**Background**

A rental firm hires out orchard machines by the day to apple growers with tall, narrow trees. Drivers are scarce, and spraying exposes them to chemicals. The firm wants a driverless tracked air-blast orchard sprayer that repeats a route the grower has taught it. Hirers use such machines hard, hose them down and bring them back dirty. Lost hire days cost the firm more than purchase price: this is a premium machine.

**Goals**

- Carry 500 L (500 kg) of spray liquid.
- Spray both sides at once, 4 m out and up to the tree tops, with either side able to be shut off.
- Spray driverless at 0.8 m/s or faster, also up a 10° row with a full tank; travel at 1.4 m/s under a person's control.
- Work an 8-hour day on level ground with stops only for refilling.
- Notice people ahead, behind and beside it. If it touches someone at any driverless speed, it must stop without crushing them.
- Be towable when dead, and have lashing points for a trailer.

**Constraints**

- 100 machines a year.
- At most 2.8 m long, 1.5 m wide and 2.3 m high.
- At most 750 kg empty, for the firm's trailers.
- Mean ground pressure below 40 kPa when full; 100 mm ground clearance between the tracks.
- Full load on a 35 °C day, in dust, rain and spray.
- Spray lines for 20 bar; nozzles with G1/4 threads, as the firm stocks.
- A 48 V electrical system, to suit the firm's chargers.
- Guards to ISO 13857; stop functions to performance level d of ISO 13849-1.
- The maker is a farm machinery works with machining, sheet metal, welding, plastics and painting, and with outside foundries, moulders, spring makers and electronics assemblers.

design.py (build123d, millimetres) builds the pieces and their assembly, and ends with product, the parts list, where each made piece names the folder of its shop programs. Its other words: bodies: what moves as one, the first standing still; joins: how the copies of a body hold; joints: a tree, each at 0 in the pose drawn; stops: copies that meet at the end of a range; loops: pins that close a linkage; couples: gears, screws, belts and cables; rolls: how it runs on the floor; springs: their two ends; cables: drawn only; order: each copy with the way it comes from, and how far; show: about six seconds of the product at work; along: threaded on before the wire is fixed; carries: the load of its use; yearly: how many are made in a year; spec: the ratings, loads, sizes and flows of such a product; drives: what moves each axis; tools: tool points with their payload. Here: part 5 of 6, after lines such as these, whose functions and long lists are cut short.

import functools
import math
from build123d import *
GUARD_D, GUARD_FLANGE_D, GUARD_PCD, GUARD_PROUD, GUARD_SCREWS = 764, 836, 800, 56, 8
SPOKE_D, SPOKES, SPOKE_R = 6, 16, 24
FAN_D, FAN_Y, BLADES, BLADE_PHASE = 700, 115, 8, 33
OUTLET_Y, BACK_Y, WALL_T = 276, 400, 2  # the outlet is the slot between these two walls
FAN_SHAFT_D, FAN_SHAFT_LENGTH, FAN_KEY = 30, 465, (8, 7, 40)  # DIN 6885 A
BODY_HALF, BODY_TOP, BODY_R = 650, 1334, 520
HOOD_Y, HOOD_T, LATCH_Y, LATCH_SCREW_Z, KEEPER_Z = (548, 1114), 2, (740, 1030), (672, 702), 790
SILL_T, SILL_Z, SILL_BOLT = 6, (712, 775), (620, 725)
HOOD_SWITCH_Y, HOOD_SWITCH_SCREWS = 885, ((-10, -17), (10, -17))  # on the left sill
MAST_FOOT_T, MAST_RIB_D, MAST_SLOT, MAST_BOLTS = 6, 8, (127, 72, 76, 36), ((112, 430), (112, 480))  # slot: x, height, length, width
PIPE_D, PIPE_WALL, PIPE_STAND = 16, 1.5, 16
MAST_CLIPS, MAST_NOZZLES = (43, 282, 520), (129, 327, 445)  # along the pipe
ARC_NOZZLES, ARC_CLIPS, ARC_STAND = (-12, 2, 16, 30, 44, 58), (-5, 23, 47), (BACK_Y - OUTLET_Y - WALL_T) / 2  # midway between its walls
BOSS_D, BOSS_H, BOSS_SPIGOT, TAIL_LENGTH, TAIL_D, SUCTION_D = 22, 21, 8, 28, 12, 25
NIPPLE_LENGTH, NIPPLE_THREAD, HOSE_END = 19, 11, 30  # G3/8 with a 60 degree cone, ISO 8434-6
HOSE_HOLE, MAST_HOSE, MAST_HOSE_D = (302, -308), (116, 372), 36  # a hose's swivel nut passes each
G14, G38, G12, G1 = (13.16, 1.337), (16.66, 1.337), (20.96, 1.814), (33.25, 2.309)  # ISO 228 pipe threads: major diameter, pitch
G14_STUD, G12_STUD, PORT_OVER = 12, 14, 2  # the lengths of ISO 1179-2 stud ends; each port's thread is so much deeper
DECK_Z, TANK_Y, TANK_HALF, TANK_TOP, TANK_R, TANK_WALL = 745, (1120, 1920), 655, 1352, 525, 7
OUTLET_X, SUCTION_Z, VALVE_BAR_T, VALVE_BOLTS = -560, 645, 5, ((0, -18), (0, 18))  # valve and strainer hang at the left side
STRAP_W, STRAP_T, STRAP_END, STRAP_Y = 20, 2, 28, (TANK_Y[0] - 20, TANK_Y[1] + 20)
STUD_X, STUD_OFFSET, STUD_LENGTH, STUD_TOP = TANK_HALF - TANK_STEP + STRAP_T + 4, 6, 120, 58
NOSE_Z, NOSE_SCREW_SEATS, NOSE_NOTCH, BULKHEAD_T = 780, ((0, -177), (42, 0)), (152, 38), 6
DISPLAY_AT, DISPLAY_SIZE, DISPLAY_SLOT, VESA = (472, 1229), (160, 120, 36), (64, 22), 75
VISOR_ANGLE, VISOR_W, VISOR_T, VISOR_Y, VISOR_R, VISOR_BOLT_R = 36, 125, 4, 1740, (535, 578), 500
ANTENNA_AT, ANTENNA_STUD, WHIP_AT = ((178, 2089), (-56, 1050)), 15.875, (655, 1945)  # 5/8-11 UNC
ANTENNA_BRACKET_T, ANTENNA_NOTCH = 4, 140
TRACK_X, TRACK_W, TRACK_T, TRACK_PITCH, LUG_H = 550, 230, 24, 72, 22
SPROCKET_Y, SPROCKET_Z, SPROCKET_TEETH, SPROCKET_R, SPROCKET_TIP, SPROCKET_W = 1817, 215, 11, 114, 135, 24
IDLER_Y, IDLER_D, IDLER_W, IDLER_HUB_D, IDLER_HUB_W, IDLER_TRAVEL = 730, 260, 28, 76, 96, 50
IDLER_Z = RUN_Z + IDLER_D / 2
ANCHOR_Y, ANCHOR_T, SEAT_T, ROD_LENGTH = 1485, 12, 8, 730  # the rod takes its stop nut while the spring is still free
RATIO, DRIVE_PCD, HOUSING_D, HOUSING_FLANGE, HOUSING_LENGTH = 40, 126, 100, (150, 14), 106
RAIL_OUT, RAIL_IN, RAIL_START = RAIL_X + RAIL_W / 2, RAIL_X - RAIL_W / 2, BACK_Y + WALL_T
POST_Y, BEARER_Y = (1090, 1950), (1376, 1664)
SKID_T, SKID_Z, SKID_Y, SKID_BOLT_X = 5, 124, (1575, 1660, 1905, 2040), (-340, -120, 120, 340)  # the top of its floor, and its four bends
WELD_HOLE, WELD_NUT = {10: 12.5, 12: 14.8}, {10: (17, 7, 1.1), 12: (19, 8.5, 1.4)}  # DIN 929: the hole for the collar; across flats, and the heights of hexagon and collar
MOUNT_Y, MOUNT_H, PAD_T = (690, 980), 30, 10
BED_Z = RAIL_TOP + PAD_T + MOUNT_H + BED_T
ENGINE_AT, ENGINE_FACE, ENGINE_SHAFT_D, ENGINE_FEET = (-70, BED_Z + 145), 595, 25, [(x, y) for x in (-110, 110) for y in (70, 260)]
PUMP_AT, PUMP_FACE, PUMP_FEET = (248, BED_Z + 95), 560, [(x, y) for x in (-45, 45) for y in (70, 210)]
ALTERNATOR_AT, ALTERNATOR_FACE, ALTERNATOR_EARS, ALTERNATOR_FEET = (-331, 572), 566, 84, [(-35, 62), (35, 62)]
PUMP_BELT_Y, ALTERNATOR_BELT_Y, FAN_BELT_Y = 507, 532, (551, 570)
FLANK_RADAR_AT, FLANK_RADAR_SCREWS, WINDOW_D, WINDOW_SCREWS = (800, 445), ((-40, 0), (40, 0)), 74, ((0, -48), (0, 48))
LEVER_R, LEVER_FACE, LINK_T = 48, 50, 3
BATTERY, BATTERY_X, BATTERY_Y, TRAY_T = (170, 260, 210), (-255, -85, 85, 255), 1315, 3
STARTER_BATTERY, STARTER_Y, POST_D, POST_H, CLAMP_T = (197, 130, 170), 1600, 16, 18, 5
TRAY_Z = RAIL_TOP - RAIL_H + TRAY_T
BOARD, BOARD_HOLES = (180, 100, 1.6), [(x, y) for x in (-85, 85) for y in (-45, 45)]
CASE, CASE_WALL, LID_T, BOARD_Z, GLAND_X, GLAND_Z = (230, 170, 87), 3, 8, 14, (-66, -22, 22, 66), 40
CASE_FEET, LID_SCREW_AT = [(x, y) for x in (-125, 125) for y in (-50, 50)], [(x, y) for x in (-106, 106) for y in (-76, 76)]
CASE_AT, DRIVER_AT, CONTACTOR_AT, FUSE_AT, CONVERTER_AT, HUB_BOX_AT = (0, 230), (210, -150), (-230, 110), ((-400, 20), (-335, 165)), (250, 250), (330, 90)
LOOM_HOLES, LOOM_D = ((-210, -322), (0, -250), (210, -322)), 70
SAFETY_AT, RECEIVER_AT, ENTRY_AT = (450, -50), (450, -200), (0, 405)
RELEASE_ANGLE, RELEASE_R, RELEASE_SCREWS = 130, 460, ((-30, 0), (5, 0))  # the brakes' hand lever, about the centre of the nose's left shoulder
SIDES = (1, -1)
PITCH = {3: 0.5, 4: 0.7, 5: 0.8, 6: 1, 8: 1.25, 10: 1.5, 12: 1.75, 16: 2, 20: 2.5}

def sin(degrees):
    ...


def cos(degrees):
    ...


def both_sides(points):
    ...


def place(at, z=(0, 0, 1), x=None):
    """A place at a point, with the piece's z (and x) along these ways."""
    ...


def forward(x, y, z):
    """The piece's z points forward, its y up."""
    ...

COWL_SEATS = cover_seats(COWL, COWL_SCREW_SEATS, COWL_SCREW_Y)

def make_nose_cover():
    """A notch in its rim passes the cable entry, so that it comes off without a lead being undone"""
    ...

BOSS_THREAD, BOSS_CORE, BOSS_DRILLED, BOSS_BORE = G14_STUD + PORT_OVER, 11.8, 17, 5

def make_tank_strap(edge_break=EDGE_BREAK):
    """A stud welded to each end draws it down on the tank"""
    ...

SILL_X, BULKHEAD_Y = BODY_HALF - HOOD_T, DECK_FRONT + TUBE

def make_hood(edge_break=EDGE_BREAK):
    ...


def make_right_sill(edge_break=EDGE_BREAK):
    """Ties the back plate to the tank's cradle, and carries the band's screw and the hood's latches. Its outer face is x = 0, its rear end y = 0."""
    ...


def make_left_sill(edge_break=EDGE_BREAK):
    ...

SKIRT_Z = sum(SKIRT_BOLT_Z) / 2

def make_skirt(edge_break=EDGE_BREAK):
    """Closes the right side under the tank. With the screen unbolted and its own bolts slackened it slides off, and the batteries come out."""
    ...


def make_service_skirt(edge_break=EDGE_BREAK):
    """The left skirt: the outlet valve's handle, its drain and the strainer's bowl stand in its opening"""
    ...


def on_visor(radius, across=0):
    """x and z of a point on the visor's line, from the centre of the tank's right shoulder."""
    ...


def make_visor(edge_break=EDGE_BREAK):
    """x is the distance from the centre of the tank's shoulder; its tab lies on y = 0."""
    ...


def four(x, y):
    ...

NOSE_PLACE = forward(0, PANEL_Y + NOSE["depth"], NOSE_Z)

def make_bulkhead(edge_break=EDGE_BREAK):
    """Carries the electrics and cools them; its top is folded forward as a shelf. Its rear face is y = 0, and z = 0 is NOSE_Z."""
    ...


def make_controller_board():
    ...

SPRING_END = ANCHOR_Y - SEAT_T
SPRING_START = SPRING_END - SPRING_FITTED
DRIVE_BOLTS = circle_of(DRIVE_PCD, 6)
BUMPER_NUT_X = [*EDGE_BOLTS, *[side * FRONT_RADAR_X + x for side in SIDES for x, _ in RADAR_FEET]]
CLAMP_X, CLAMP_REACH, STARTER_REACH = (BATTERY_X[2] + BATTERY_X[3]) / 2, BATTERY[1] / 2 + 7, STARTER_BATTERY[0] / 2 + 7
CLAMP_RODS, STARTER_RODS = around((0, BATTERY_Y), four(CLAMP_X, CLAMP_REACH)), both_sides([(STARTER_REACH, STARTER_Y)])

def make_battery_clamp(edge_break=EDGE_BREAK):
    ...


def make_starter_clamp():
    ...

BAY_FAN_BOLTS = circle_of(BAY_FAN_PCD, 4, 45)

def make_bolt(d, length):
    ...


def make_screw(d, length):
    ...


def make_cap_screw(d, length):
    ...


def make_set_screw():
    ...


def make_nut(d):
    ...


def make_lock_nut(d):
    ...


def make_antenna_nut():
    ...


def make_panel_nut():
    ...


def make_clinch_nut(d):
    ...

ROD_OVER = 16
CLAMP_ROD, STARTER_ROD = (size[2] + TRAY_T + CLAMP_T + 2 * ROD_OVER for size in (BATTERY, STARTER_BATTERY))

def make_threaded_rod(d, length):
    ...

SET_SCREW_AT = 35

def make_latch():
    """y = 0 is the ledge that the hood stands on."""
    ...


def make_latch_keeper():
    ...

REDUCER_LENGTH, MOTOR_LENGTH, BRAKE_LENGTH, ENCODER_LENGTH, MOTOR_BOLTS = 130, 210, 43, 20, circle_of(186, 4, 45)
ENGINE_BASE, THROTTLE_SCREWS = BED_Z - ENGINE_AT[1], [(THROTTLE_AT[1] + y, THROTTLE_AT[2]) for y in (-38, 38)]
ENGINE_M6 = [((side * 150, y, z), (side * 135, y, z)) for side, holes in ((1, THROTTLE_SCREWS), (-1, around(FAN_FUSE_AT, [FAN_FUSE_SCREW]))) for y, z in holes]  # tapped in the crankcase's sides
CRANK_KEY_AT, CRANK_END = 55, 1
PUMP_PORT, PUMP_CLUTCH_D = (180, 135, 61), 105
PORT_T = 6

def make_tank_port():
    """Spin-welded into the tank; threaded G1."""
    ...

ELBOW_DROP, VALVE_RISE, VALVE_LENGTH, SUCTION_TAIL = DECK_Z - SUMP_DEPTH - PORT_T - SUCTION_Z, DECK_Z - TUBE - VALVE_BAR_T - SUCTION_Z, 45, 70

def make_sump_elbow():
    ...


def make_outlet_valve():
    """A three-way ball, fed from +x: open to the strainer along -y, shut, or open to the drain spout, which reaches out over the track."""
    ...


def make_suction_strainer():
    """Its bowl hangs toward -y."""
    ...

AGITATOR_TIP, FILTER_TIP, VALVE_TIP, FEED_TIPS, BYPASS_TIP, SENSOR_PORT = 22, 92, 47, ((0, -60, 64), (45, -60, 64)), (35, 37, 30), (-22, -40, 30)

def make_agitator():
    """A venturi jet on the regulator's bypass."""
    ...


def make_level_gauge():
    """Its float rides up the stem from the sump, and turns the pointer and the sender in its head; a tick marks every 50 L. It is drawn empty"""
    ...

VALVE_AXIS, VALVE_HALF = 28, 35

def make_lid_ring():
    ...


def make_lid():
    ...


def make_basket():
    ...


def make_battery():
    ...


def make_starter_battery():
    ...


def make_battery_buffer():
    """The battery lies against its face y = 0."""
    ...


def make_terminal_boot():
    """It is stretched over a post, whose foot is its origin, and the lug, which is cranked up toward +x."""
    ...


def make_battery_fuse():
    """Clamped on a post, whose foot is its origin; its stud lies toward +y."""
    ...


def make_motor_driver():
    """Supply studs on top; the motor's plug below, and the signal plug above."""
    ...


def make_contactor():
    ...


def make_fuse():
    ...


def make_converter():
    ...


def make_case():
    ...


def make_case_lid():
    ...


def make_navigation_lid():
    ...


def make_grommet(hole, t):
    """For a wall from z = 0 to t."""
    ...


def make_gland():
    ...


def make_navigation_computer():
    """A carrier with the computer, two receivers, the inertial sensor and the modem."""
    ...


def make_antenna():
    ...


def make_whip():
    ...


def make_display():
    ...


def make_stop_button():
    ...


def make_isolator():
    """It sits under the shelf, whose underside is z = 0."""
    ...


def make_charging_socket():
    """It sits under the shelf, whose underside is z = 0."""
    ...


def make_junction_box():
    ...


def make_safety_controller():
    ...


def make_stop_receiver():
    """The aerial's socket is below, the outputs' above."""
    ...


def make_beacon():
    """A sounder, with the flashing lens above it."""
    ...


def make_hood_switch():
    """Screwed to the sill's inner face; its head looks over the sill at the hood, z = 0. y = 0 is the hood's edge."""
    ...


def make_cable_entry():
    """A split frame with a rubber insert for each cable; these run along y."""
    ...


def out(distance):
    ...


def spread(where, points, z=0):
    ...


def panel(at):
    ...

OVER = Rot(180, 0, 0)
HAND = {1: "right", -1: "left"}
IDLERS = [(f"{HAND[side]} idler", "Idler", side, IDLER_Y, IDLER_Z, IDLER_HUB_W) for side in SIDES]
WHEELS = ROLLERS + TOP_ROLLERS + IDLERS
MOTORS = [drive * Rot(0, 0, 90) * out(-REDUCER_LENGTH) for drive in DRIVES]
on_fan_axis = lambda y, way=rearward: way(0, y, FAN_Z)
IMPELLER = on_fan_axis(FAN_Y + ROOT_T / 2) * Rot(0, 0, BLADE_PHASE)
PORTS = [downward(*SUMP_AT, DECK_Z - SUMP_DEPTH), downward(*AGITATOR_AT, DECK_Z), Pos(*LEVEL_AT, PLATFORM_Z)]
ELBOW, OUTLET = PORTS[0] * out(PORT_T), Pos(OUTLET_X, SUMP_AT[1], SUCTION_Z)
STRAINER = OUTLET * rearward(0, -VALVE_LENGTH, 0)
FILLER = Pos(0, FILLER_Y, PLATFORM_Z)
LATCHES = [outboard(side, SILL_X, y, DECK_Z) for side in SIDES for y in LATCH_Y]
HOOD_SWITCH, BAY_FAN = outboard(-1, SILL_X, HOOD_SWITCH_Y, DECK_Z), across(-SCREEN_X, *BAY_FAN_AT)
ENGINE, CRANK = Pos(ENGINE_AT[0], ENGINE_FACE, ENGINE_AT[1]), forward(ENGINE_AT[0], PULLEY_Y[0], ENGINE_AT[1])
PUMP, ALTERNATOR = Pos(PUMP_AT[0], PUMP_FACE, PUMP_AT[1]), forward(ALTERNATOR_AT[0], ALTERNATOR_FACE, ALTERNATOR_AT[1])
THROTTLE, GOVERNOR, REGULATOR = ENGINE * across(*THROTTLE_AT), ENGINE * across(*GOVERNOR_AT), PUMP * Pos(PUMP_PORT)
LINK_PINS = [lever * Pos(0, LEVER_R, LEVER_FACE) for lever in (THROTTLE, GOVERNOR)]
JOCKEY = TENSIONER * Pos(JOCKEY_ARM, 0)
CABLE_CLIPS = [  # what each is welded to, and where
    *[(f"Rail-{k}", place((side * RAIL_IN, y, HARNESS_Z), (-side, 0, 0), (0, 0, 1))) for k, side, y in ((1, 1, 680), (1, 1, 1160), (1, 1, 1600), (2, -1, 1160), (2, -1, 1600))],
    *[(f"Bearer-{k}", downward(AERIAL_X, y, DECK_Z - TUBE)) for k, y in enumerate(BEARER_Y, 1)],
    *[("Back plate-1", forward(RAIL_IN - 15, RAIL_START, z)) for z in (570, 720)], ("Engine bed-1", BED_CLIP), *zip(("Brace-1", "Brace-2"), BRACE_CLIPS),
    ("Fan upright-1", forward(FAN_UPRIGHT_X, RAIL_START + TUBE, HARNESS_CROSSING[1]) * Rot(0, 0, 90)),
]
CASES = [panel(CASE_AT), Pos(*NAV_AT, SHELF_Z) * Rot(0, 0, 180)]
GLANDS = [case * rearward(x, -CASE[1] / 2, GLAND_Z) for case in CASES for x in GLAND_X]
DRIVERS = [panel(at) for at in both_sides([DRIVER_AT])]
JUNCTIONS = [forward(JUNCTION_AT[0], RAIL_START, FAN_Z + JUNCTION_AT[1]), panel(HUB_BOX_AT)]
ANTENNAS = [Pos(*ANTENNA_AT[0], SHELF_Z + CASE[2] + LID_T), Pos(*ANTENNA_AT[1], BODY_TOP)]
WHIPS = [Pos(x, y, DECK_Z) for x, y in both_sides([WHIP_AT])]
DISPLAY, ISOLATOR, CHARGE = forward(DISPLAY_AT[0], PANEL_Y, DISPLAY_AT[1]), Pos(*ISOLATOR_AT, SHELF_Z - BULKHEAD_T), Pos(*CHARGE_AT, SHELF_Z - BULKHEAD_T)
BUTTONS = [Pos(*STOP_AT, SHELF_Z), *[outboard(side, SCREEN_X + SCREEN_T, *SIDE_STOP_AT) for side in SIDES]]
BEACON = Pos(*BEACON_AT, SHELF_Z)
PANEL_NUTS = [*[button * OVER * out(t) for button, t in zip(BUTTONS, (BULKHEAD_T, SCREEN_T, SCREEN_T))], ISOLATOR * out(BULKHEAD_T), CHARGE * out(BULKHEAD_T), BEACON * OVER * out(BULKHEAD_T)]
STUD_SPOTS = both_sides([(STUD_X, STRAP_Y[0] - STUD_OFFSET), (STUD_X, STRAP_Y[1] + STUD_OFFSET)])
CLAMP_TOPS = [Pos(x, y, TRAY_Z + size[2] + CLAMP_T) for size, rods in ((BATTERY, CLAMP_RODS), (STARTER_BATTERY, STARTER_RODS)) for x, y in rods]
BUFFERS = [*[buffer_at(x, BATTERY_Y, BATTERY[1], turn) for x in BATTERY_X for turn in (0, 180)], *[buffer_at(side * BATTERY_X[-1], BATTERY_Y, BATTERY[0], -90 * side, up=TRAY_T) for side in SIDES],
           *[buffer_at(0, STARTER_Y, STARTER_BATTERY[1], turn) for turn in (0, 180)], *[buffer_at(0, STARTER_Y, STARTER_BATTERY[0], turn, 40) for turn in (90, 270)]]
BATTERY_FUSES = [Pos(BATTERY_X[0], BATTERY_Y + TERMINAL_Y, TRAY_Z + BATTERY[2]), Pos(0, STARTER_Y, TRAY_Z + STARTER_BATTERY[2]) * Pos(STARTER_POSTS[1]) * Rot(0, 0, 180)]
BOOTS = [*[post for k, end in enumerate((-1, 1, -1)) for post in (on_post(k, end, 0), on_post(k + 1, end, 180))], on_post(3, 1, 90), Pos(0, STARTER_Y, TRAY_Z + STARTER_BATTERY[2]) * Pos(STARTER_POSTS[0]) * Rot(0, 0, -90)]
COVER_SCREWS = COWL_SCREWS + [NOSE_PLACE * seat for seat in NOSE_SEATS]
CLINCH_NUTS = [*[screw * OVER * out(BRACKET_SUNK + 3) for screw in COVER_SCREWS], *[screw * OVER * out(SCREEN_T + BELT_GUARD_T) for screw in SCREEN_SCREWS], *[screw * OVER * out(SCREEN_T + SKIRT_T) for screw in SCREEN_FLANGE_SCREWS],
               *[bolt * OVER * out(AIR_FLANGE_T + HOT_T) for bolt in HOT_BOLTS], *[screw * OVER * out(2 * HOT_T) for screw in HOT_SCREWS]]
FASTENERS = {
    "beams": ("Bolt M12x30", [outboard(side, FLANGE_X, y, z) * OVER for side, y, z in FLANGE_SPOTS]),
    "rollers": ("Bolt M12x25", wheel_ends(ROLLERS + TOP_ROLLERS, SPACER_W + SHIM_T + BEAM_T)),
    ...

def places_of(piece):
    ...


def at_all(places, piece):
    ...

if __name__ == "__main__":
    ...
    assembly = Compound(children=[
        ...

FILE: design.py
        *at_all([Pos(0, y, DECK_Z) for y in STRAP_Y], make_tank_strap()),  # Tank strap
        *at_all([Pos(x, y, DECK_Z + STUD_TOP) for x, y in STUD_SPOTS], make_threaded_rod(8, STUD_LENGTH)),  # Strap stud
        *at_all(PORTS, make_tank_port()),  # Tank port
        ELBOW * make_sump_elbow(),  # Sump elbow-1
        OUTLET * make_outlet_valve(),  # Outlet valve-1
        PORTS[1] * out(PORT_T) * make_agitator(),  # Agitator-1
        PORTS[2] * out(PORT_T) * make_level_gauge(),  # Level gauge-1
        STRAINER * make_suction_strainer(),  # Suction strainer-1

        FILLER * make_lid_ring(),  # Lid ring-1
        FILLER * make_basket(),  # Basket-1
        FILLER * make_lid(),  # Lid-1

        Pos(SILL_X, RAIL_START, DECK_Z) * make_right_sill(),  # Right sill-1
        Pos(-SILL_X, RAIL_START, DECK_Z) * make_left_sill(),  # Left sill-1
        HOOD_SWITCH * make_hood_switch(),  # Hood switch-1
        forward(0, HOOD_Y[0], BODY_TOP) * make_hood(),  # Hood-1
        *at_all(LATCHES, make_latch()),  # Latch
        *at_all(LATCHES, make_latch_keeper()),  # Latch keeper
        *at_all([latch * Pos(0, KEEPER_Z - DECK_Z) * OVER for latch in LATCHES], make_clinch_nut(5)),  # Clinch nut M5
        Pos(BODY_HALF, sum(POST_Y) / 2, SKIRT_Z) * make_skirt(),  # Skirt-1
        Pos(-BODY_HALF, sum(POST_Y) / 2, SKIRT_Z) * make_service_skirt(),  # Service skirt-1
        Pos(0, BULKHEAD_Y, NOSE_Z) * make_bulkhead(),  # Bulkhead-1
        NOSE_PLACE * make_nose_cover(),  # Nose cover-1
        place((on_visor(0)[0], BULKHEAD_Y, on_visor(0)[1]), (-sin(VISOR_ANGLE), 0, cos(VISOR_ANGLE)), (cos(VISOR_ANGLE), 0, sin(VISOR_ANGLE))) * make_visor(),  # Visor-1

        *at_all(BUFFERS, make_battery_buffer()),  # Battery buffer
        *at_all([Pos(x, BATTERY_Y, TRAY_Z) for x in BATTERY_X], make_battery()),  # Battery
        Pos(0, STARTER_Y, TRAY_Z) * make_starter_battery(),  # Starter battery-1
        *at_all([Pos(side * CLAMP_X, BATTERY_Y, TRAY_Z + BATTERY[2]) for side in SIDES], make_battery_clamp()),  # Battery clamp
        Pos(0, STARTER_Y, TRAY_Z + STARTER_BATTERY[2]) * Rot(0, 0, 90) * make_starter_clamp(),  # Starter clamp-1
        *at_all([top * out(ROD_OVER) for top in CLAMP_TOPS[:len(CLAMP_RODS)]], make_threaded_rod(8, CLAMP_ROD)),  # Battery rod
        *at_all([top * out(ROD_OVER) for top in CLAMP_TOPS[len(CLAMP_RODS):]], make_threaded_rod(8, STARTER_ROD)),  # Starter rod
        *at_all(BATTERY_FUSES, make_battery_fuse()),  # Battery fuse
        *at_all(BOOTS, make_terminal_boot()),  # Terminal boot
        *at_all(DRIVERS, make_motor_driver()),  # Motor driver
        panel(CONTACTOR_AT) * make_contactor(),  # Contactor-1
        panel(FUSE_AT[0]) * make_fuse(),  # Alternator fuse-1
        panel(FUSE_AT[1]) * make_fuse(),  # Converter fuse-1
        panel(CONVERTER_AT) * make_converter(),  # Converter-1
        *at_all(JUNCTIONS, make_junction_box()),  # Junction box
        panel(SAFETY_AT) * make_safety_controller(),  # Safety controller-1
        panel(RECEIVER_AT) * make_stop_receiver(),  # Stop receiver-1
        *at_all(CASES, make_case()),  # Case
        *at_all(spread(on_fan_axis(BACK_Y, forward), both_sides([HOSE_HOLE])), make_grommet(LOOM_D, WALL_T)),  # Hose grommet
        *at_all([panel(at) * out(-BULKHEAD_T) for at in LOOM_HOLES], make_grommet(LOOM_D, BULKHEAD_T)),  # Loom grommet
        *at_all([Pos(x, y, BODY_TOP) for x, y in both_sides([MAST_HOSE])], make_grommet(MAST_HOSE_D, MAST_FOOT_T)),  # Mast grommet
        panel(ENTRY_AT) * make_cable_entry(),  # Cable entry-1
        *at_all(GLANDS, make_gland()),  # Gland M20
        CASES[0] * out(BOARD_Z) * make_controller_board(),  # Controller board-1
        CASES[0] * out(CASE[2]) * make_case_lid(),  # Case lid-1
        CASES[1] * out(BOARD_Z) * make_navigation_computer(),  # Navigation computer-1
        CASES[1] * out(CASE[2]) * make_navigation_lid(),  # Navigation lid-1
        *at_all(ANTENNAS, make_antenna()),  # Satellite antenna
        *at_all([antenna * OVER * out(t) for antenna, t in zip(ANTENNAS, (CASE_WALL, ANTENNA_BRACKET_T))], make_antenna_nut()),  # Antenna nut
        *at_all(WHIPS, make_whip()),  # Whip antenna
        DISPLAY * make_display(),  # Display-1
        *at_all(BUTTONS, make_stop_button()),  # Stop button
        ISOLATOR * make_isolator(),  # Isolator-1
        CHARGE * make_charging_socket(),  # Charging socket-1
        BEACON * make_beacon(),  # Beacon-1
        *at_all(PANEL_NUTS, make_panel_nut()),  # Panel nut

        *at_all(places_of("Bolt M6x10"), make_bolt(6, 10)),  # Bolt M6x10
        *at_all(places_of("Bolt M6x12"), make_bolt(6, 12)),  # Bolt M6x12
        *at_all(places_of("Bolt M6x16"), make_bolt(6, 16)),  # Bolt M6x16
        *at_all(places_of("Bolt M6x20"), make_bolt(6, 20)),  # Bolt M6x20
        *at_all(places_of("Bolt M8x16"), make_bolt(8, 16)),  # Bolt M8x16
        *at_all(places_of("Bolt M8x20"), make_bolt(8, 20)),  # Bolt M8x20
        *at_all(places_of("Bolt M8x25"), make_bolt(8, 25)),  # Bolt M8x25
        *at_all(places_of("Bolt M10x20"), make_bolt(10, 20)),  # Bolt M10x20
        *at_all(places_of("Bolt M10x25"), make_bolt(10, 25)),  # Bolt M10x25
        *at_all(places_of("Bolt M10x30"), make_bolt(10, 30)),  # Bolt M10x30
        *at_all(places_of("Bolt M10x40"), make_bolt(10, 40)),  # Bolt M10x40
        *at_all(places_of("Bolt M10x140"), make_bolt(10, 140)),  # Bolt M10x140
        *at_all(places_of("Bolt M12x25"), make_bolt(12, 25)),  # Bolt M12x25
        *at_all(places_of("Bolt M12x30"), make_bolt(12, 30)),  # Bolt M12x30
        *at_all(places_of("Bolt M12x45"), make_bolt(12, 45)),  # Bolt M12x45
        *at_all(places_of("Cap screw M3x8"), make_cap_screw(3, 8)),  # Cap screw M3x8
        *at_all(places_of("Cap screw M4x16"), make_cap_screw(4, 16)),  # Cap screw M4x16
        *at_all(places_of("Cap screw M8x25"), make_cap_screw(8, 25)),  # Cap screw M8x25
        *at_all(places_of("Cap screw M8x30"), make_cap_screw(8, 30)),  # Cap screw M8x30
        *at_all(places_of("Lock nut M6"), make_lock_nut(6)),  # Lock nut M6
        *at_all(places_of("Lock nut M8"), make_lock_nut(8)),  # Lock nut M8
        *at_all(places_of("Lock nut M10"), make_lock_nut(10)),  # Lock nut M10
        *at_all(places_of("Nut M20"), make_nut(20)),  # Nut M20
        *at_all(places_of("Screw M4x12"), make_screw(4, 12)),  # Screw M4x12
        *at_all(places_of("Screw M5x8"), make_screw(5, 8)),  # Screw M5x8
        *at_all(places_of("Screw M5x12"), make_screw(5, 12)),  # Screw M5x12
        *at_all(places_of("Screw M6x10"), make_screw(6, 10)),  # Screw M6x10
        *at_all(places_of("Screw M6x12"), make_screw(6, 12)),  # Screw M6x12
        *at_all(places_of("Screw M10x20"), make_screw(10, 20)),  # Screw M10x20
        *at_all(places_of("Set screw M6x8"), make_set_screw()),  # Set screw M6x8
    ])


# ================================================================ product
RED, RED_PLASTIC, YELLOW, GREY, DARK, WHITE = "#d8141f paint", "#e01622 plastic", "#f7b00c paint", "#8c8f94 paint", "#3c3c3c paint", "#f2f2f2 plastic"
BLACK, BLACK_PLASTIC, ZINC, STEEL, BRIGHT, ALUMINIUM = "#1c1c1e paint", "#1c1c1e plastic", "zinc steel", "steel", "stainless steel", "aluminium"
S235, S355, DC01, C45, SS304, AL5052 = "mild steel S235", "structural steel S355", "steel DC01", "steel C45", "stainless steel 304", "aluminium 5052-H32"

MADE = [
    (S355, RED, ["Rail", "Cross beam", "Beam flange", "Motor plate", "Mast shelf", "Tow lug"]),
    (S235, RED, ["Rear tie", "Front tie", "Post", "End bearer", "Bearer", "Side tube", "Bumper arm", "Bumper bar", "Fan post", "Mount pad", "Battery tray", "Valve bar", "Antenna bracket", "Brace", "Brace lug", "Rail cap",
                 "Rear upright", "Front upright", "Fan upright", "Mast tie", "Tank key", "Bearing disc", "Nose disc", "Duct flange", "Outlet guard", "Guard spoke", "Inner guard wire", "Outer guard wire"]),
    (DC01, RED, ["Back plate", "Cone", "Deflector", "Outlet wall", "Duct", "Guard flange", "Guard collar", "Guard disc", "Cover bracket", "Heat shield", "Belt pan", "Mudguard", "Guard roof"]),
    (AL5052, YELLOW, ["Band", "Belt guard"]),
    (S355, DARK, ["Track beam", "Roller ear", "Spring anchor", "Spring seat", "Spring guide", "Fork cheek", "Fork nose", "Bearing housing"]),
    (S235, DARK, ["Engine bed", "Alternator bracket", "Battery clamp", "Starter clamp"]),
    (C45, DARK, ["Track roller", "Top roller", "Engine pulley"]),
    (C45, ZINC, ["Roller axle", "Top axle", "Idler axle", "Guide bush"]),
    (C45, STEEL, ["Sprocket shaft"]),
    (S235, ZINC, ["End washer", "Throttle link"]),
    (S355, STEEL, ["Bearing sleeve"]),
    ("ductile iron", DARK, ["Idler", "Sprocket"]),
    ("spring steel", BLACK, ["Recoil spring"]),
    (SS304, BRIGHT, ["Mast", "Mast rib", "Mast foot", "Mast pipe", "Arc pipe", "Nozzle boss", "Fan shaft", "Tank strap", "Right sill", "Left sill", "Spacer"]),
    ("aluminium A356", ALUMINIUM, ["Blade"]),
    ("aluminium 6061-T6", ALUMINIUM, ["Fan hub", "Strut"]),
    (AL5052, ALUMINIUM, ["Hub cap", "Skid plate", "Hot air duct", "Hot air wall", "Hot air floor"]),
    (AL5052, RED, ["Hood", "Right screen", "Left screen", "Skirt", "Service skirt"]),
    (AL5052, BLACK, ["Bulkhead"]),
    (AL5052, "#f2f2f2 paint", ["Visor"]),
    ("ASA", RED_PLASTIC, ["Cowl", "Nose cover"]),
    ("HDPE", RED_PLASTIC, ["Tank"]),
    ("FR4", "green plastic", ["Controller board"]),
]


def bought(name, material, finish, grams, *threads, **more):
    return {"bought": name, "material": material, "finish": finish, "grams": grams, **({"threads": list(threads)} if threads else {}), **more}


def thread(size, start, end, male=False):
    d, pitch = size if isinstance(size, tuple) else (size, PITCH[size])
    return {"male": male, "d": d, "pitch": pitch, "from": list(start), "to": list(end)}


def tapped(size, points, z0, z1):
    return [thread(size, (x, y, z0), (x, y, z1)) for x, y in points]


def stud(size, length):
    return thread(size, (0, 0, 0), (0, 0, -length), male=True)


def nipple(tip, way=(0, 0, 1), size=G38, length=NIPPLE_THREAD):
    return thread(size, tip, Vector(tip) - Vector(way) * length, male=True)


THE_MOTOR = "induction motor 48 V 2 kW from 3000 to 4800 rpm IP65, with spring brake 12 N m, its self-resetting release lever and monitoring switch, and 1000-line encoder"
THE_REDUCER = "planetary reducer 40:1, 450 N m, hollow output 35 with two keyways"
THE_ENGINE = "air-cooled two-cylinder diesel engine 850 cm3, 11.5 kW at 2800 rpm, with flywheel blower 650 m3/h, air cowl with outlet flange, fuel tank, silencer, 12 V starter and its relay, 12 A charging coil, run solenoid, governor lever, Hall speed pickup, and oil pressure and temperature switches"
THE_PUMP = "three-piston pump 40 L/min 2 MPa 1000 rpm, with pulley on an electromagnetic clutch 12 V 24 W"
THE_ALTERNATOR = "self-exciting alternator 48 V 1.8 kW, with regulator and pulley"
THE_CLUTCH = "electromagnetic clutch 12 V 45 W 110 N m, with two-groove pulley"
THE_ACTUATOR = "rotary servo actuator 12 V 3 N m IP67"
THE_TENSIONER = "rubber-sprung belt tensioner, arm 100, 350 N, with two-groove pulley"
THE_LID = "tank screw lid 280, with weld-on neck, gasket, breather and basket"
M20_FINE, M22_FINE, UNC_58 = (20, 1.5), (22, 1.5), (ANTENNA_STUD, 2.309)
STANDARDS = {"Bolt": "ISO4017", "Nut": "ISO4032", "Lock nut": "ISO7040", "Screw": "ISO7380", "Cap screw": "ISO4762", "Set screw": "ISO4026"}

BOUGHT = {
    "Track": bought("rubber track 230 x 72 x 42, with steel cords and core bars", "rubber", "#3a3835 rubber", 34000),
    "Wheel bearing inner": bought("ball bearing 6204-2RS", "bearing steel 100Cr6", STEEL, 36),
    "Wheel bearing outer": bought("ball bearing 6204-2RS", "bearing steel 100Cr6", STEEL, 72),
    "Wheel seal": bought("double-lip shaft seal 28 x 47 x 7, packed with grease", "rubber NBR", "black rubber", 12),
    "Circlip": bought("circlip DIN 472 80 x 2.5", "spring steel", "blackened steel", 22),
    "Sprocket bearing inner": bought("ball bearing 6208-2RS", "bearing steel 100Cr6", STEEL, 130),
    "Sprocket bearing outer": bought("ball bearing 6208-2RS", "bearing steel 100Cr6", STEEL, 240),
    "Lip seal": bought("double-lip shaft seal 40 x 72 x 10", "rubber NBR", "black rubber", 35),
    "Tension rod": {"bought": f"ROD M20x{ROD_LENGTH}"},
    "Battery rod": {"bought": f"ROD M8x{CLAMP_ROD}"},
    "Starter rod": {"bought": f"ROD M8x{STARTER_ROD}"},
    "Strap stud": bought(f"threaded stud DIN 976 M8 x {STUD_LENGTH}, A2", SS304, BRIGHT, 38, stud(8, STUD_LENGTH)),
    "Lock washer M10": bought("wedge-lock washer pair DIN 25201 M10", STEEL, ZINC, 2),
    "Lock washer M12": bought("wedge-lock washer pair DIN 25201 M12", STEEL, ZINC, 3),
    "Key 10x8x63": bought("parallel key DIN 6885 A 10 x 8 x 63", C45, STEEL, 38),
    "Key 10x8x50": bought("parallel key DIN 6885 A 10 x 8 x 50", C45, STEEL, 30),
    "Key 8x7x40": bought("parallel key DIN 6885 A 8 x 7 x 40", C45, STEEL, 17),
    "Motor": bought(THE_MOTOR, ALUMINIUM, GREY, 12000, *tapped(8, MOTOR_BOLTS, 0, -16)),
    "Motor rotor": bought(THE_MOTOR, STEEL, STEEL, 5500),
    "Motor brake": bought(THE_MOTOR, STEEL, BLACK, 2500),
    "Motor encoder": bought(THE_MOTOR, ALUMINIUM, BLACK, 200),
    "Reducer": bought(THE_REDUCER, STEEL, GREY, 13000, *tapped(10, DRIVE_BOLTS, 0, -24)),
    "Reducer input": bought(THE_REDUCER, STEEL, STEEL, 500),
    "Reducer output": bought(THE_REDUCER, STEEL, STEEL, 1100),
    "Engine": bought(THE_ENGINE, ALUMINIUM, "#b4b6b8 paint", 44500, *tapped(10, ENGINE_FEET, ENGINE_BASE, ENGINE_BASE + 22), *[thread(6, *ends) for ends in ENGINE_M6]),
    "Fuel tank": bought(THE_ENGINE, STEEL, BLACK, 2000),
    "Silencer": bought(THE_ENGINE, STEEL, DARK, 2500),
    "Engine crank": bought(THE_ENGINE, STEEL, STEEL, 13500, thread(12, (0, 0, CRANK_END), (0, 0, 28))),
    "Throttle actuator": bought(THE_ACTUATOR, ALUMINIUM, BLACK, 280),
    "Throttle lever": bought(THE_ACTUATOR, STEEL, ZINC, 40, *tapped(5, [(0, LEVER_R)], LEVER_FACE, LEVER_FACE - 5)),
    "Governor lever": bought(THE_ENGINE, STEEL, ZINC, 40, *tapped(5, [(0, LEVER_R)], LEVER_FACE, LEVER_FACE - 5)),
    "Shoulder screw": bought("socket shoulder screw 6 x 3.4, M5", SS304, BRIGHT, 4, stud(5, 6)),
    "Pump": bought(THE_PUMP, ALUMINIUM, "#2a5fa8 paint", 11500, *tapped(10, PUMP_FEET, BED_Z - PUMP_AT[1], BED_Z - PUMP_AT[1] + 22), nipple(PUMP_PORT, size=G12, length=14)),
    "Pump crank": bought(THE_PUMP, STEEL, DARK, 5400),
    "Regulator": bought("pressure regulator 0 to 2 MPa on a cone-seated G1/2 swivel nut, with air chamber and gauge", "brass", "brass", 2200,
                        *tapped(G12, [(0, 0)], -12, 0), *map(nipple, FEED_TIPS), nipple(BYPASS_TIP, (0, 1, 0)), thread(G14, SENSOR_PORT, Vector(SENSOR_PORT) + (G14_STUD + PORT_OVER, 0, 0))),
    "Pressure sensor": bought("pressure transmitter G1/4 with FKM face seal, 0 to 2.5 MPa, 12 V, 0.5 to 4.5 V out", SS304, BRIGHT, 80, stud(G14, G14_STUD)),
    "Bay fan": bought("axial fan 255 mm 12 V 80 W 1100 m3/h IP68, with finger guard", "PA6-GF30", BLACK_PLASTIC, 1300, *tapped(6, BAY_FAN_BOLTS, 0, 12)),
    "Hot air seal": bought("push-on edge seal for 2 mm sheet, with steel-cored channel and lip 28 x 2, 130 C, 1320 long, mitred", "rubber EPDM", "black rubber", 200),
    "Alternator": bought(THE_ALTERNATOR, ALUMINIUM, ALUMINIUM, 4900, *tapped(10, [(0, side * ALTERNATOR_EARS) for side in SIDES], 0, 18)),
    "Alternator rotor": bought(THE_ALTERNATOR, STEEL, ZINC, 2900),
    "Clutch field": bought(THE_CLUTCH, STEEL, ZINC, 2400),
    "Clutch rotor": bought(THE_CLUTCH, STEEL, ZINC, 5800),
    "Tensioner": bought(THE_TENSIONER, STEEL, "#2a5fa8 paint", 1200),
    "Tensioner pulley": bought(THE_TENSIONER, STEEL, ZINC, 1300),
    "Fan belt": bought("cogged V-belt BX45", "rubber", "black rubber", 215),
    "Pump belt": bought("cogged V-belt BX45", "rubber", "black rubber", 215),
    "Alternator belt": bought("cogged V-belt BX33", "rubber", "black rubber", 170),
    "Rubber mount": bought("rubber mount 40 x 30 with two M10 studs", STEEL, "black rubber", 100, stud(10, 18), thread(10, (0, 0, MOUNT_H), (0, 0, MOUNT_H + 18), male=True)),
    "Flange unit": bought("flange bearing unit UCF206", "cast iron", "#2f6b4a paint", 850),
    "Flange unit ring": bought("flange bearing unit UCF206", "bearing steel 100Cr6", STEEL, 220, thread(6, (0, 22.9, SET_SCREW_AT), (0, FAN_SHAFT_D / 2, SET_SCREW_AT))),
    "Nozzle": bought("anti-drip nozzle G1/4 with captive FKM face seal (ISO 1179-2) and ceramic hollow-cone tip, 1.5 L/min at 1.5 MPa", SS304, BRIGHT, 40, stud(G14, G14_STUD)),
    "Hose tail": bought("weld-on hose tail 16 to 10", SS304, BRIGHT, 28),
    "Weld nipple": bought("weld-on nipple 16 to G3/8, 60 degree cone", SS304, BRIGHT, 34, nipple((0, 0, NIPPLE_LENGTH))),
    "Hose end": bought("crimped hose end with G3/8 swivel nut, 60 degree cone and FKM O-ring, for spray hose 10 x 16, 4 MPa", SS304, BRIGHT, 55, *tapped(G38, [(0, 0)], 2 - NIPPLE_THREAD, 0)),
    "Ferrule": bought("crimp ferrule for spray hose 10 x 16, 4 MPa", SS304, BRIGHT, 10),
    "Hose clip": bought("worm-drive hose clip 25 to 40", SS304, BRIGHT, 20),
    "Cable clip": bought("weld-on cable clip 24", DC01, RED, 10),
    "Pipe cap": bought("weld-on pipe cap 16", SS304, BRIGHT, 12),
    "Pipe clip": bought("stand-off pipe clip 16, M5", SS304, BRIGHT, 18, thread(5, (0, PIPE_STAND, 0), (0, PIPE_D / 2 + 1, 0))),
    "Arc clip": bought("pipe clip 16 on a stand-off 61, M5", SS304, BRIGHT, 90, thread(5, (0, ARC_STAND, 0), (0, ARC_STAND - 14, 0))),
    "Section valve": bought("solenoid valve G1/2 12 V 18 W 4 MPa, normally shut", "brass", "brass", 900, *tapped(6, [(0, -20), (0, 20)], 0, 14), thread(G12, (0, -VALVE_HALF, VALVE_AXIS), (0, G12_STUD + PORT_OVER - VALVE_HALF, VALVE_AXIS)),
                            nipple((0, VALVE_TIP, VALVE_AXIS), (0, 1, 0))),
    "Line filter": bought("line filter G1/2 with captive FKM face seal (ISO 1179-2), 50 mesh, 4 MPa", "brass", "brass", 380, stud(G12, G12_STUD), nipple((0, 0, FILTER_TIP))),
    "Tank port": bought("spin-weld tank fitting G1", "HDPE", RED_PLASTIC, 28, *tapped(G1, [(0, 0)], PORT_T, -16)),
    "Sump elbow": bought("swivel elbow G1 to hose 25, with O-rings", "PP", BLACK_PLASTIC, 70, stud(G1, 18)),
    "Outlet valve": bought("three-way ball valve G1 with hose tail, drain spout and O-rings", "PP", BLACK_PLASTIC, 320, thread(G1, (0, -VALVE_LENGTH, 0), (0, 20 - VALVE_LENGTH, 0)), *tapped(6, VALVE_BOLTS, VALVE_RISE, VALVE_RISE - 14)),
    "Suction strainer": bought("suction strainer on a swivel stub G1 with O-ring, 50 mesh", "PP", BLACK_PLASTIC, 520, stud(G1, 18)),
    "Agitator": bought("venturi jet agitator G1 with O-ring", "PP", BLACK_PLASTIC, 80, stud(G1, 18), nipple((0, 0, AGITATOR_TIP))),
    "Level gauge": bought("float level gauge G1, 570 long, with dial and sender, 12 V, 0.5 to 4.5 V out, IP67", "PP", "#6d6f73 plastic", 320, stud(G1, 18)),
    "Lid ring": bought(THE_LID, "HDPE", BLACK_PLASTIC, 450),
    "Basket": bought(THE_LID, "PP", WHITE, 380),
    "Lid": bought(THE_LID, "PP", RED_PLASTIC, 480),
    "Tube cap": bought("ribbed plug for square tube 40 x 3", "LDPE", RED_PLASTIC, 10),
    "Latch": bought("toggle latch with keeper", SS304, "#55524e paint", 130),
    "Latch keeper": bought("toggle latch with keeper", SS304, BRIGHT, 15),
    "Rivet nut M8": bought("blind rivet nut M8, knurled, flush head", STEEL, ZINC, 5, *tapped(8, [(0, 0)], 0, -16)),
    "Washer M6": {"bought": "ISO7089 M6", "finish": BRIGHT},
    "Washer M10": {"bought": "ISO7089 M10", "finish": ZINC},
    "Weld nut M10": bought("hexagon weld nut DIN 929 M10", S235, RED, 9, *tapped(10, [(0, 0)], -WELD_NUT[10][2], WELD_NUT[10][1])),
    "Weld nut M12": bought("hexagon weld nut DIN 929 M12", S235, DARK, 14, *tapped(12, [(0, 0)], -WELD_NUT[12][2], WELD_NUT[12][1])),
    "Shim": bought("shim washer 13 x 30 x 1, from a set of 0.25 to 1.5, A2", SS304, BRIGHT, 4.5),
    "Clinch nut M5": {"bought": "CLINCH M5"},
    "Clinch nut M6": {"bought": "CLINCH M6"},
    "Starter battery": bought("sealed lead-acid starter battery 12 V 35 Ah", "PP", "#4a4d52 plastic", 10500),
    "Battery buffer": bought("self-adhesive rubber buffer 60 x 10 x 12", "rubber EPDM", "black rubber", 8),
    "Battery fuse": bought("terminal fuse 58 V 200 A on its insulated post clamp, with cover", "copper", "black rubber", 120),
    "Terminal boot": bought("insulating boot for a battery post", "rubber EPDM", "black rubber", 14),
    "Battery": bought("lithium iron phosphate battery 12.8 V 72 Ah, 100 A, 200 A for 10 s, with its own protection for four in series, charged at 14.4 V, IP65", "PP", "#4a4d52 plastic", 8750),
    "Motor driver": bought("AC motor driver 48 V 60 A, 200 A peak, CAN, brake output, IP65", ALUMINIUM, BLACK, 1700),
    "Contactor": bought("sealed contactor 48 V 200 A, 12 V coil, with precharge and mirror contact", "PA6-GF30 V0", BLACK_PLASTIC, 430),
    "Alternator fuse": bought("bolt-down fuse 58 V 50 A in its holder", "PA6-GF30 V0", BLACK_PLASTIC, 160),
    "Converter fuse": bought("bolt-down fuse 58 V 10 A in its holder", "PA6-GF30 V0", BLACK_PLASTIC, 160),
    "Converter": bought("DC-DC converter 48 V to 12 V 20 A, fused, IP67", ALUMINIUM, ALUMINIUM, 650),
    "Junction box": bought("eight-way M12 distribution box 12 V 2 x 8 A IP67", "PA6-GF30 V0", "#e0b020 plastic", 300),
    "Safety controller": bought("two-channel safety controller PL d, fourteen M12 ports with test pulses, two outputs, CAN, 12 V 3 W IP67", "PA6-GF30 V0", "#e0b020 plastic", 680),
    "Stop receiver": bought("radio emergency stop receiver PL d, 433 MHz, 12 V 2 W IP67, sold with its hand transmitter and enabling button", "PA6-GF30 V0", "#e0b020 plastic", 280),
    "Radar": bought("safety radar sensor 60 GHz PL d, 5 m and 100 degrees, two fields, 12 V 3 W IP67", "PBT-GF30", BLACK_PLASTIC, 380),
    "Hood switch": bought("inductive safety switch PL d, two outputs, 12 V IP67", "PBT-GF30", "#e0b020 plastic", 80, *tapped(5, HOOD_SWITCH_SCREWS, -SILL_T, -SILL_T - 10)),
    "Charging socket": bought("two-pole charging socket 58 V 30 A, touch-proof, 22 mm neck, IP67", "PA6-GF30 V0", BLACK_PLASTIC, 70, thread(M22_FINE, (0, 0, 0), (0, 0, 20), male=True)),
    "Case": bought("enclosure 230 x 170 x 95 IP66, with outside lugs", "PC V0", WHITE, 520, *tapped(4, LID_SCREW_AT, CASE[2], CASE[2] - 14), *tapped(3, BOARD_HOLES, BOARD_Z, BOARD_Z - 9),
                   *[thread(M20_FINE, (x, -CASE[1] / 2, GLAND_Z), (x, 8 - CASE[1] / 2, GLAND_Z)) for x in GLAND_X]),
    "Case lid": bought("gasketed enclosure lid 230 x 170", "PC V0", WHITE, 190),
    "Navigation lid": bought("gasketed enclosure lid 230 x 170, drilled 16.5", "PC V0", WHITE, 190),
    "Hose grommet": bought("grommet for a 70 hole in a 2 wall", "rubber EPDM", "black rubber", 10),
    "Loom grommet": bought("grommet for a 70 hole in a 6 wall", "rubber EPDM", "black rubber", 13),
    "Mast grommet": bought("grommet for a 36 hole in a 6 wall", "rubber EPDM", "black rubber", 5),
    "Cable entry": bought("split cable entry frame with ten rubber inserts, IP54", "PA6", BLACK_PLASTIC, 155),
    "Gland M20": bought("cable gland M20 x 1.5 IP68", "PA6", "#c8c8c8 plastic", 12, stud(M20_FINE, 8)),
    "Navigation computer": bought("navigation computer 12 V 12 W, with two RTK receivers, inertial sensor and LTE modem", "FR4", "green plastic", 280),
    "Satellite antenna": bought("multi-band GNSS antenna with sealing ring and TNC socket, 5/8-11 stud", "ASA", WHITE, 320, stud(UNC_58, 16)),
    "Antenna nut": bought("thin nut 5/8-11 UNC", SS304, BRIGHT, 18, *tapped(UNC_58, [(0, 0)], 0, 8)),
    "Whip antenna": bought("whip antenna 400 to 2700 MHz, M8 stud", "ASA", WHITE, 90, stud(8, 12)),
    "Display": bought("7 inch touch display 12 V 8 W IP66, VESA 75", "PC", BLACK_PLASTIC, 700, *tapped(4, four(VESA / 2, VESA / 2), 0, 10)),
    "Stop button": bought("emergency stop button 22 mm, two break contacts 12 V 6 A, IP67", "PA6-GF30 V0", RED_PLASTIC, 60, stud(M22_FINE, 16)),
    "Isolator": bought("battery isolator switch 58 V 250 A, 22 mm neck, IP67", "PA6-GF30 V0", BLACK_PLASTIC, 210, thread(M22_FINE, (0, 0, 0), (0, 0, 20), male=True)),
    "Panel nut": bought("panel nut M22 x 1.5", "PA6", BLACK_PLASTIC, 3, *tapped(M22_FINE, [(0, 0)], 0, 5)),
    "Safety edge": bought("foam safety bumper 1330 x 360 x 100 on its aluminium rail, 250 overtravel, monitored by 8k2, 12 V", ALUMINIUM, "black rubber", 4300),
    "Flank radar": bought("side-looking radar sensor 77 GHz, 5 m and 150 degrees, two outputs, 12 V 4 W IP67", "PBT-GF30", BLACK_PLASTIC, 300, *tapped(6, FLANK_RADAR_SCREWS, 0, 12)),
    "Beacon": bought("amber flashing beacon with sounder 100 dB, 12 V 4 W, 22 mm neck, IP66", "PC", "#ff9a10 plastic", 130, stud(M22_FINE, 18)),
    "Fan fuse": bought("blade fuse 32 V 15 A in its sealed bolt-on holder", "PA6-GF30 V0", BLACK_PLASTIC, 30),
    "Gauge window": bought("inspection window 84 x 116, with two M5 inserts", "PC", "clear", 80, *tapped(5, WINDOW_SCREWS, 0, 6)),
    "Release lever": bought("hold-to-release brake lever with its Bowden cable, spring return", ALUMINIUM, BLACK, 450, *tapped(6, RELEASE_SCREWS, 0, 14)),
    **{piece: {"bought": f"{STANDARDS[piece.rpartition(' ')[0]]} {piece.rpartition(' ')[2]}", "finish": BRIGHT if piece.startswith("Screw") else ZINC} for piece, _ in FASTENERS.values()},
}
PIECES = {**{name: {"folder": name.lower().replace(" ", "_"), "material": material, "finish": finish} for material, finish, names in MADE for name in names}, **BOUGHT}
PIECES["Nozzle boss"]["threads"] = tapped(G14, [(0, 0)], BOSS_H, BOSS_H - BOSS_THREAD)

def copies(piece, *numbers):
    return [f"{piece}-{n}" for n in numbers]


def first(piece, count):
    return copies(piece, *range(1, count + 1))


def pair(piece, k):
    """The k-th two copies of a piece."""
    return copies(piece, 2 * k - 1, 2 * k)


def fasteners(name):
    """The copies of one set."""
    piece, places = FASTENERS[name]
    before = sum(len(p) for other, (kind, p) in list(FASTENERS.items())[:list(FASTENERS).index(name)] if kind == piece)
    return copies(piece, *range(before + 1, before + len(places) + 1))


# ---------------------------------------------------------------- bodies, joints and drives
def hinge(name, at, axis, on="frame", **more):
    return {"name": name, "type": "hinge", "on": on, "moves": name, "at": list(at), "axis": list(axis), **more}


def wheel_copy(w):
    return f"{w[1]}-{[v for v in WHEELS if v[1] == w[1]].index(w) + 1}"


def axle_copy(w):
    return wheel_copy(w).replace(w[1], {"Track roller": "Roller axle", "Top roller": "Top axle", "Idler": "Idler axle"}[w[1]])


RIGHT, LEFT, AHEAD, BEHIND, ABOVE, BELOW = (1, 0, 0), (-1, 0, 0), (0, 1, 0), (0, -1, 0), (0, 0, 1), (0, 0, -1)
BODIES, JOINTS, COUPLES, STOPS, SPRINGS, MOTOR_DRIVES = {"frame": ["Rail-1"]}, [], [], [], [], []
for k, side in enumerate(SIDES, 1):
    sprocket, rotor, fork, wheel = f"{HAND[side]} sprocket", f"{HAND[side]} rotor", f"{HAND[side]} idler slide", len(WHEELS) - 2 + k
    BODIES[sprocket] = [f"Sprocket-{k}", f"Sprocket shaft-{k}", f"Reducer output-{k}", f"End washer-{k}", f"Lock washer M12-{k}", *pair("Sprocket bearing inner", k), *pair("Key 10x8x63", k), f"Key 10x8x50-{k}", fasteners("sprockets")[k - 1]]
    BODIES[rotor] = [f"Motor rotor-{k}", f"Reducer input-{k}"]
    BODIES[fork] = [f"Fork nose-{k}", f"Tension rod-{k}", f"Spring seat-{k + 2}", f"Idler axle-{k}", *pair("Fork cheek", k), *pair("Guide bush", k), *pair("Spacer", wheel), *pair("Shim", wheel), *pair("Wheel bearing inner", wheel),
                    *fasteners("idlers")[2 * k - 2:2 * k], *[fasteners(name)[k - 1] for name in ("rod lock", "tension lock", "tension", "stop", "stop lock")]]
    JOINTS += [hinge(sprocket, (side * TRACK_X, SPROCKET_Y, SPROCKET_Z), LEFT), hinge(rotor, MOTORS[k - 1].position, LEFT),
               {"name": fork, "type": "slide", "on": "frame", "moves": fork, "at": [side * TRACK_X, IDLER_Y, IDLER_Z], "axis": AHEAD, "range": [0, IDLER_TRAVEL]}]
    STOPS += [{"joint": fork, "at": 0, "between": [fasteners("stop")[k - 1], f"Spring anchor-{k}"]}, {"joint": fork, "at": IDLER_TRAVEL, "between": [f"Guide bush-{2 * k}", f"Track beam-{k}"]}]
    SPRINGS.append({"copy": f"Recoil spring-{k}", "from": [fork, [side * TRACK_X, SPRING_START, IDLER_Z]], "to": ["frame", [side * TRACK_X, SPRING_END, IDLER_Z]]})
    COUPLES.append({"follows": rotor, "drive": sprocket, "ratio": RATIO, "between": [f"Reducer input-{k}", f"Reducer output-{k}"], "unit": True})
    # 6.4 N m x 40 x 0.91 = 230 N m up to 1 m/s, above the spraying speed of 0.8; a 10 degree row takes 206. With its field weakened the motor runs on at 2 kW to 120 rpm x 11 x 72 mm = 1.58 m/s.
    # The brakes give 480 N m each, about half of which stops their own rotors: the full machine slows at 0.38 g, and would pitch at 0.51 g.
    MOTOR_DRIVES.append({"joint": sprocket, "by": [f"Motor-{k}", f"Motor rotor-{k}"], "rated": 230, "peak": 400, "speed": 720, "brake": True})
for k, w in enumerate(WHEELS, 1):
    name, track = w[0], SIDES.index(w[2]) + 1
    BODIES[name] = [wheel_copy(w), *pair("Wheel bearing outer", k), *pair("Wheel seal", k)]
    JOINTS.append(hinge(name, (w[2] * TRACK_X, w[3], w[4]), LEFT, on=f"{name} slide" if w in IDLERS else "frame"))
    COUPLES.append({"follows": name, "drive": f"{HAND[w[2]]} sprocket", "between": [wheel_copy(w), f"Sprocket-{track}"], "belt": f"Track-{track}"})
BODIES.update({
    "engine": ["Engine crank-1", "Engine pulley-1", "Key 8x7x40-3", "End washer-3", "Lock washer M12-3", *fasteners("engine pulley")],
    "fan": ["Fan shaft-1", "Fan hub-1", "Hub cap-1", "Clutch rotor-1", *first("Blade", BLADES), *pair("Flange unit ring", 1), *pair("Key 8x7x40", 1), *pair("Lock washer M10", 1), *fasteners("blades"), *fasteners("collars"), *fasteners("shaft ends")],
    "pump": ["Pump crank-1"],
    "alternator": ["Alternator rotor-1"],
    "tensioner pulley": ["Tensioner pulley-1"],
    "throttle": ["Throttle lever-1", "Shoulder screw-1"],
    "throttle link": ["Throttle link-1"],
    "governor": ["Governor lever-1", "Shoulder screw-2"],
})
JOINTS += [hinge("engine", CRANK.position, BEHIND), hinge("fan", IMPELLER.position, BEHIND), hinge("pump", PUMP.position, BEHIND), hinge("alternator", ALTERNATOR.position, BEHIND),
           hinge("tensioner pulley", (JOCKEY * out(FAN_BELT_Y[0] - RAIL_START)).position, BEHIND),
           hinge("throttle", THROTTLE.position, RIGHT, range=[0, 60]), hinge("throttle link", LINK_PINS[0].position, RIGHT, on="throttle"), hinge("governor", GOVERNOR.position, RIGHT)]
LOOPS = [{"between": ["throttle link", "governor"], "at": list(LINK_PINS[1].position), "axis": RIGHT}]
# At 2800 rpm the fan turns at 1950 rpm and takes 4.6 kW for 5.5 m3/s, the pump at 1000 rpm and 1.6 kW, and the alternator at 3900 rpm and, at full output and 60 %, 3 kW.
# With belts and charging coil that is 9.7 kW or 33 N m, 85 % of the engine's rating.
COUPLES += [{"follows": name, "drive": "engine", "between": [pulley, "Engine pulley-1"], "belt": f"{name.capitalize()} belt-1"} for name, pulley in (("fan", "Clutch rotor-1"), ("pump", "Pump crank-1"), ("alternator", "Alternator rotor-1"))]
COUPLES.append({"follows": "tensioner pulley", "drive": "engine", "between": ["Tensioner pulley-1", "Engine pulley-1"], "belt": "Fan belt-1"})
MOTOR_DRIVES += [{"joint": "engine", "by": ["Engine-1", "Engine crank-1"], "rated": 39, "peak": 41, "speed": 16800, "brake": False},
                 {"joint": "throttle", "by": ["Throttle actuator-1", "Throttle lever-1"], "rated": 3, "peak": 5, "speed": 60, "brake": False}]


# ---------------------------------------------------------------- joins
def joined(how, one, others):
    return [[one, other, how] for other in others]


ARC_BOSSES, MAST_BOSSES = len(ARC_NOZZLES), len(MAST_NOZZLES)
PIPES = [  # pipe, the numbers of its bosses, its end fittings and its clips
    *[(f"Arc pipe-{k}", range((k - 1) * ARC_BOSSES + 1, k * ARC_BOSSES + 1), pair("Weld nipple", k), first("Arc clip", 3 * k)[-3:]) for k in (1, 2)],
    *[(f"Mast pipe-{k}", range(2 * ARC_BOSSES + (k - 1) * MAST_BOSSES + 1, 2 * ARC_BOSSES + k * MAST_BOSSES + 1), [f"Hose tail-{k}", f"Pipe cap-{k}"], first("Pipe clip", 3 * k)[-3:]) for k in (1, 2)],
]
CLINCH_HOSTS = first("Cover bracket", len(COVER_SCREWS)) + copies("Belt guard", 1, 1, 2, 2) + copies("Skirt", 1, 1) + copies("Service skirt", 1, 1)
CLINCH_HOSTS += copies("Hot air floor", 1, 1) + copies("Hot air duct", 1, 1) + copies("Hot air wall", 1, 1)
JOINS = [  # MIG on the frame, TIG on thin and stainless sheet, resistance welds on the guard and its nuts, spin and hot-plate welds on the tank
    *joined("weld", "Battery tray-1", first("Cross beam", 2)), *joined("weld", "Front tie-1", [*copies("Post", 3, 4), *first("Bumper arm", 2)]), *joined("weld", "Bumper bar-1", first("Bumper arm", 2)),
    *joined("weld", "Back plate-1", ["Bearing disc-1", "Cone-1", "Deflector-1", *first("Guard roof", 2)]), ["Cone-1", "Nose disc-1", "weld"],
    *joined("weld", "Outlet wall-1", ["Duct-1", "Outlet guard-1", *first("Cover bracket", len(COWL_SEATS))]), *joined("weld", "Duct flange-1", ["Duct-1", *first("Weld nut M10", GUARD_SCREWS)]),
    *joined("weld", "Mast tie-1", ["Mast shelf-1", *first("Fan post", 2)]), *joined("weld", "Belt pan-1", ["Rear tie-1", *first("Rail", 2)]), *joined("weld", "Bearer-2", first("Tank key", 2)),
    *[[host, f"Cable clip-{k}", "weld"] for k, (host, _) in enumerate(CABLE_CLIPS, 1)],
    *joined("weld", "Guard collar-1", ["Guard flange-1", "Outer guard wire-1"]), *[j for piece in ("Guard collar", "Inner guard wire", "Outer guard wire", "Guard disc") for j in joined("weld", f"{piece}-1", first("Guard spoke", SPOKES))],
    *joined("weld", "Mast-1", ["Mast foot-1", "Mast rib-1"]), *joined("weld", "Tank-1", ["Lid ring-1", *first("Tank port", 3)]), *joined("press", "Hood-1", first("Clinch nut M5", 4)),
    *[[host, f"Rivet nut M8-{k}", "crimp"] for k, host in enumerate(copies("Post", 1, 2, 1, 2, 3, 4, 3, 4) + copies("End bearer", 1, 1) + first("Side tube", 2) + 3 * first("Front upright", 2) + len(BUMPER_NUT_X) * ["Bumper bar-1"]
                                                                    + len(SKID_BOLT_X) * ["Cross beam-2"] + len(SKID_BOLT_X) * ["Bumper bar-1"] + copies("Fan upright", 1, 2, 2, 1), 1)],
    *[[host, f"Clinch nut M6-{k}", "press"] for k, host in enumerate(CLINCH_HOSTS, 1)], *joined("weld", "Valve bar-1", first("Bearer", 2)), ["Rear upright-2", "Antenna bracket-1", "weld"],
    *[[host, f"Hose clip-{k}", "clamp"] for k, host in enumerate(("Suction strainer-1", "Pump-1", "Outlet valve-1", "Sump elbow-1"), 1)], ["Battery-1", "Battery fuse-1", "clamp"], ["Starter battery-1", "Battery fuse-2", "clamp"],
    *joined("glue", "Battery tray-1", first("Battery buffer", len(BUFFERS))),
    ["Hot air duct-1", "Hot air wall-1", "weld"], ["Hot air duct-1", "Hot air seal-1", "press"],
    *[[host, f"Terminal boot-{k}", "press"] for k, host in enumerate(copies("Battery", 1, 2, 2, 3, 3, 4, 4) + ["Starter battery-1"], 1)],
    *joined("press", "Fan shaft-1", pair("Key 8x7x40", 1)), ["Engine crank-1", "Key 8x7x40-3", "press"],
]
for k in (1, 2):
    JOINS += [*joined("weld", f"Rail-{k}", [*first("Cross beam", 2), "Rear tie-1", f"Motor plate-{k}", f"Post-{k}", f"Fan post-{k}", f"Tow lug-{k}", f"Rail cap-{k}", f"Mudguard-{k}", *copies("Mount pad", k, k + 2)]), [f"Post-{k}", f"Brace lug-{k}", "weld"],
              *joined("weld", f"Cross beam-{k}", copies("Beam flange", k, k + 2)), [f"Motor plate-{k}", "Front tie-1", "weld"], *joined("weld", f"End bearer-{k}", pair("Post", k)),
              *joined("weld", f"Side tube-{k}", first("End bearer", 2) + first("Bearer", 2)), *joined("press", f"Side tube-{k}", copies("Tube cap", k, k + 2)), ["Bumper bar-1", f"Tube cap-{k + 4}", "press"],
              *joined("weld", f"Rear upright-{k}", ["End bearer-1", "Heat shield-1"]), *joined("weld", f"Front upright-{k}", ["End bearer-2", "Front tie-1"]), *joined("weld", f"Tank strap-{k}", pair("Strap stud", k)),
              *joined("weld", f"Fan upright-{k}", ["Rear tie-1", "Mast tie-1"]),
              *joined("weld", f"Track beam-{k}", [f"Spring anchor-{k}", f"Spring guide-{k}", *pair("Roller ear", k), *first("Weld nut M12", 8 * k)[-8:]]),
              *joined("weld", f"Spring anchor-{k}", [f"Spring seat-{k}", f"Spring guide-{k}"]), *joined("weld", f"Fork nose-{k}", pair("Fork cheek", k)),
              *joined("press", f"Sprocket shaft-{k}", pair("Sprocket bearing inner", k) + pair("Key 10x8x63", k) + [f"Key 10x8x50-{k}"]), [f"Bearing housing-{k}", f"Lip seal-{k}", "press"],
              [f"Bearing housing-{k}", f"Circlip-{k}", "snap"], [f"Hose tail-{k}", f"Ferrule-{k}", "crimp"]]
for k, w in enumerate(WHEELS, 1):
    JOINS += joined("press", wheel_copy(w), pair("Wheel bearing outer", k) + pair("Wheel seal", k))
for pipe, bosses, ends, clips in PIPES:
    JOINS += joined("weld", pipe, copies("Nozzle boss", *bosses) + ends) + joined("clamp", pipe, clips)


# ---------------------------------------------------------------- order of assembly
def put(names, way=None, travel=100):
    names = [names] if isinstance(names, str) else names
    return [{"put": names, **({"from": [round(v, 4) for v in way], "travel": travel} if way else {})}]


def moved(names, *path):
    return [{"put": [names] if isinstance(names, str) else names, "path": [list(move) for move in path]}]


def each(names, places, travel=60, axis=(0, 0, 1)):
    """Each copy comes along the z of its place; those of one side that come the same way share a step."""
    ways = {}
    for name, where in zip(names, places):
        ways.setdefault((tuple(round(v, 4) + 0 for v in (where * Pos(axis)).position - where.position), where.position.X > 1), []).append(name)
    return [step for (way, _), alike in ways.items() for step in put(alike, way, travel)]


def fasten(*sets, pick=slice(None), beyond=4):
    length = lambda piece: float(piece.partition("x")[2] or 24) + beyond
    return [step for name in sets for step in each(fasteners(name)[pick], FASTENERS[name][1][pick], length(FASTENERS[name][0]))]


def fasten_round(name, k, *path):
    """The k-th of a set comes in from its own side, round what stands in its way."""
    side = 1 if FASTENERS[name][1][k].position.X > 0 else -1
    return moved(fasteners(name)[k], *[(side * x, y, z) for x, y, z in path])


def group(name, *steps):
    return [{"group": name, "steps": [step for several in steps for step in several]}]


def wound(*names):
    """Tracks and belts are endless: each is laid over its wheels while they are drawn together"""
    return [{"put": [name], "in_place": "wound"} for name in names]


def wheel_group(k, w):
    ring_pair = lambda n: [f"Wheel bearing inner-{n}", f"Wheel bearing outer-{n}"]
    return group(w[0], put(wheel_copy(w)), put(ring_pair(2 * k - 1), RIGHT, 30), put(axle_copy(w), LEFT, 170), put(ring_pair(2 * k), LEFT, 50),
                 *[put(name, way, 30) for piece in ("Spacer", "Wheel seal") for name, way in zip(pair(piece, k), (RIGHT, LEFT))])


def some(piece, places, *numbers, travel=30):
    """These copies of a piece, each along the z of its place."""
    return each(copies(piece, *numbers), [places[n - 1] for n in numbers], travel)


def clips_on(*hosts):
    return some("Cable clip", [where for _, where in CABLE_CLIPS], *[k for k, (host, _) in enumerate(CABLE_CLIPS, 1) if host in hosts])


def with_clinch_nuts(host):
    return group(host.lower(), put(host), some("Clinch nut M6", CLINCH_NUTS, *[k for k, name in enumerate(CLINCH_HOSTS, 1) if name == host], travel=6))
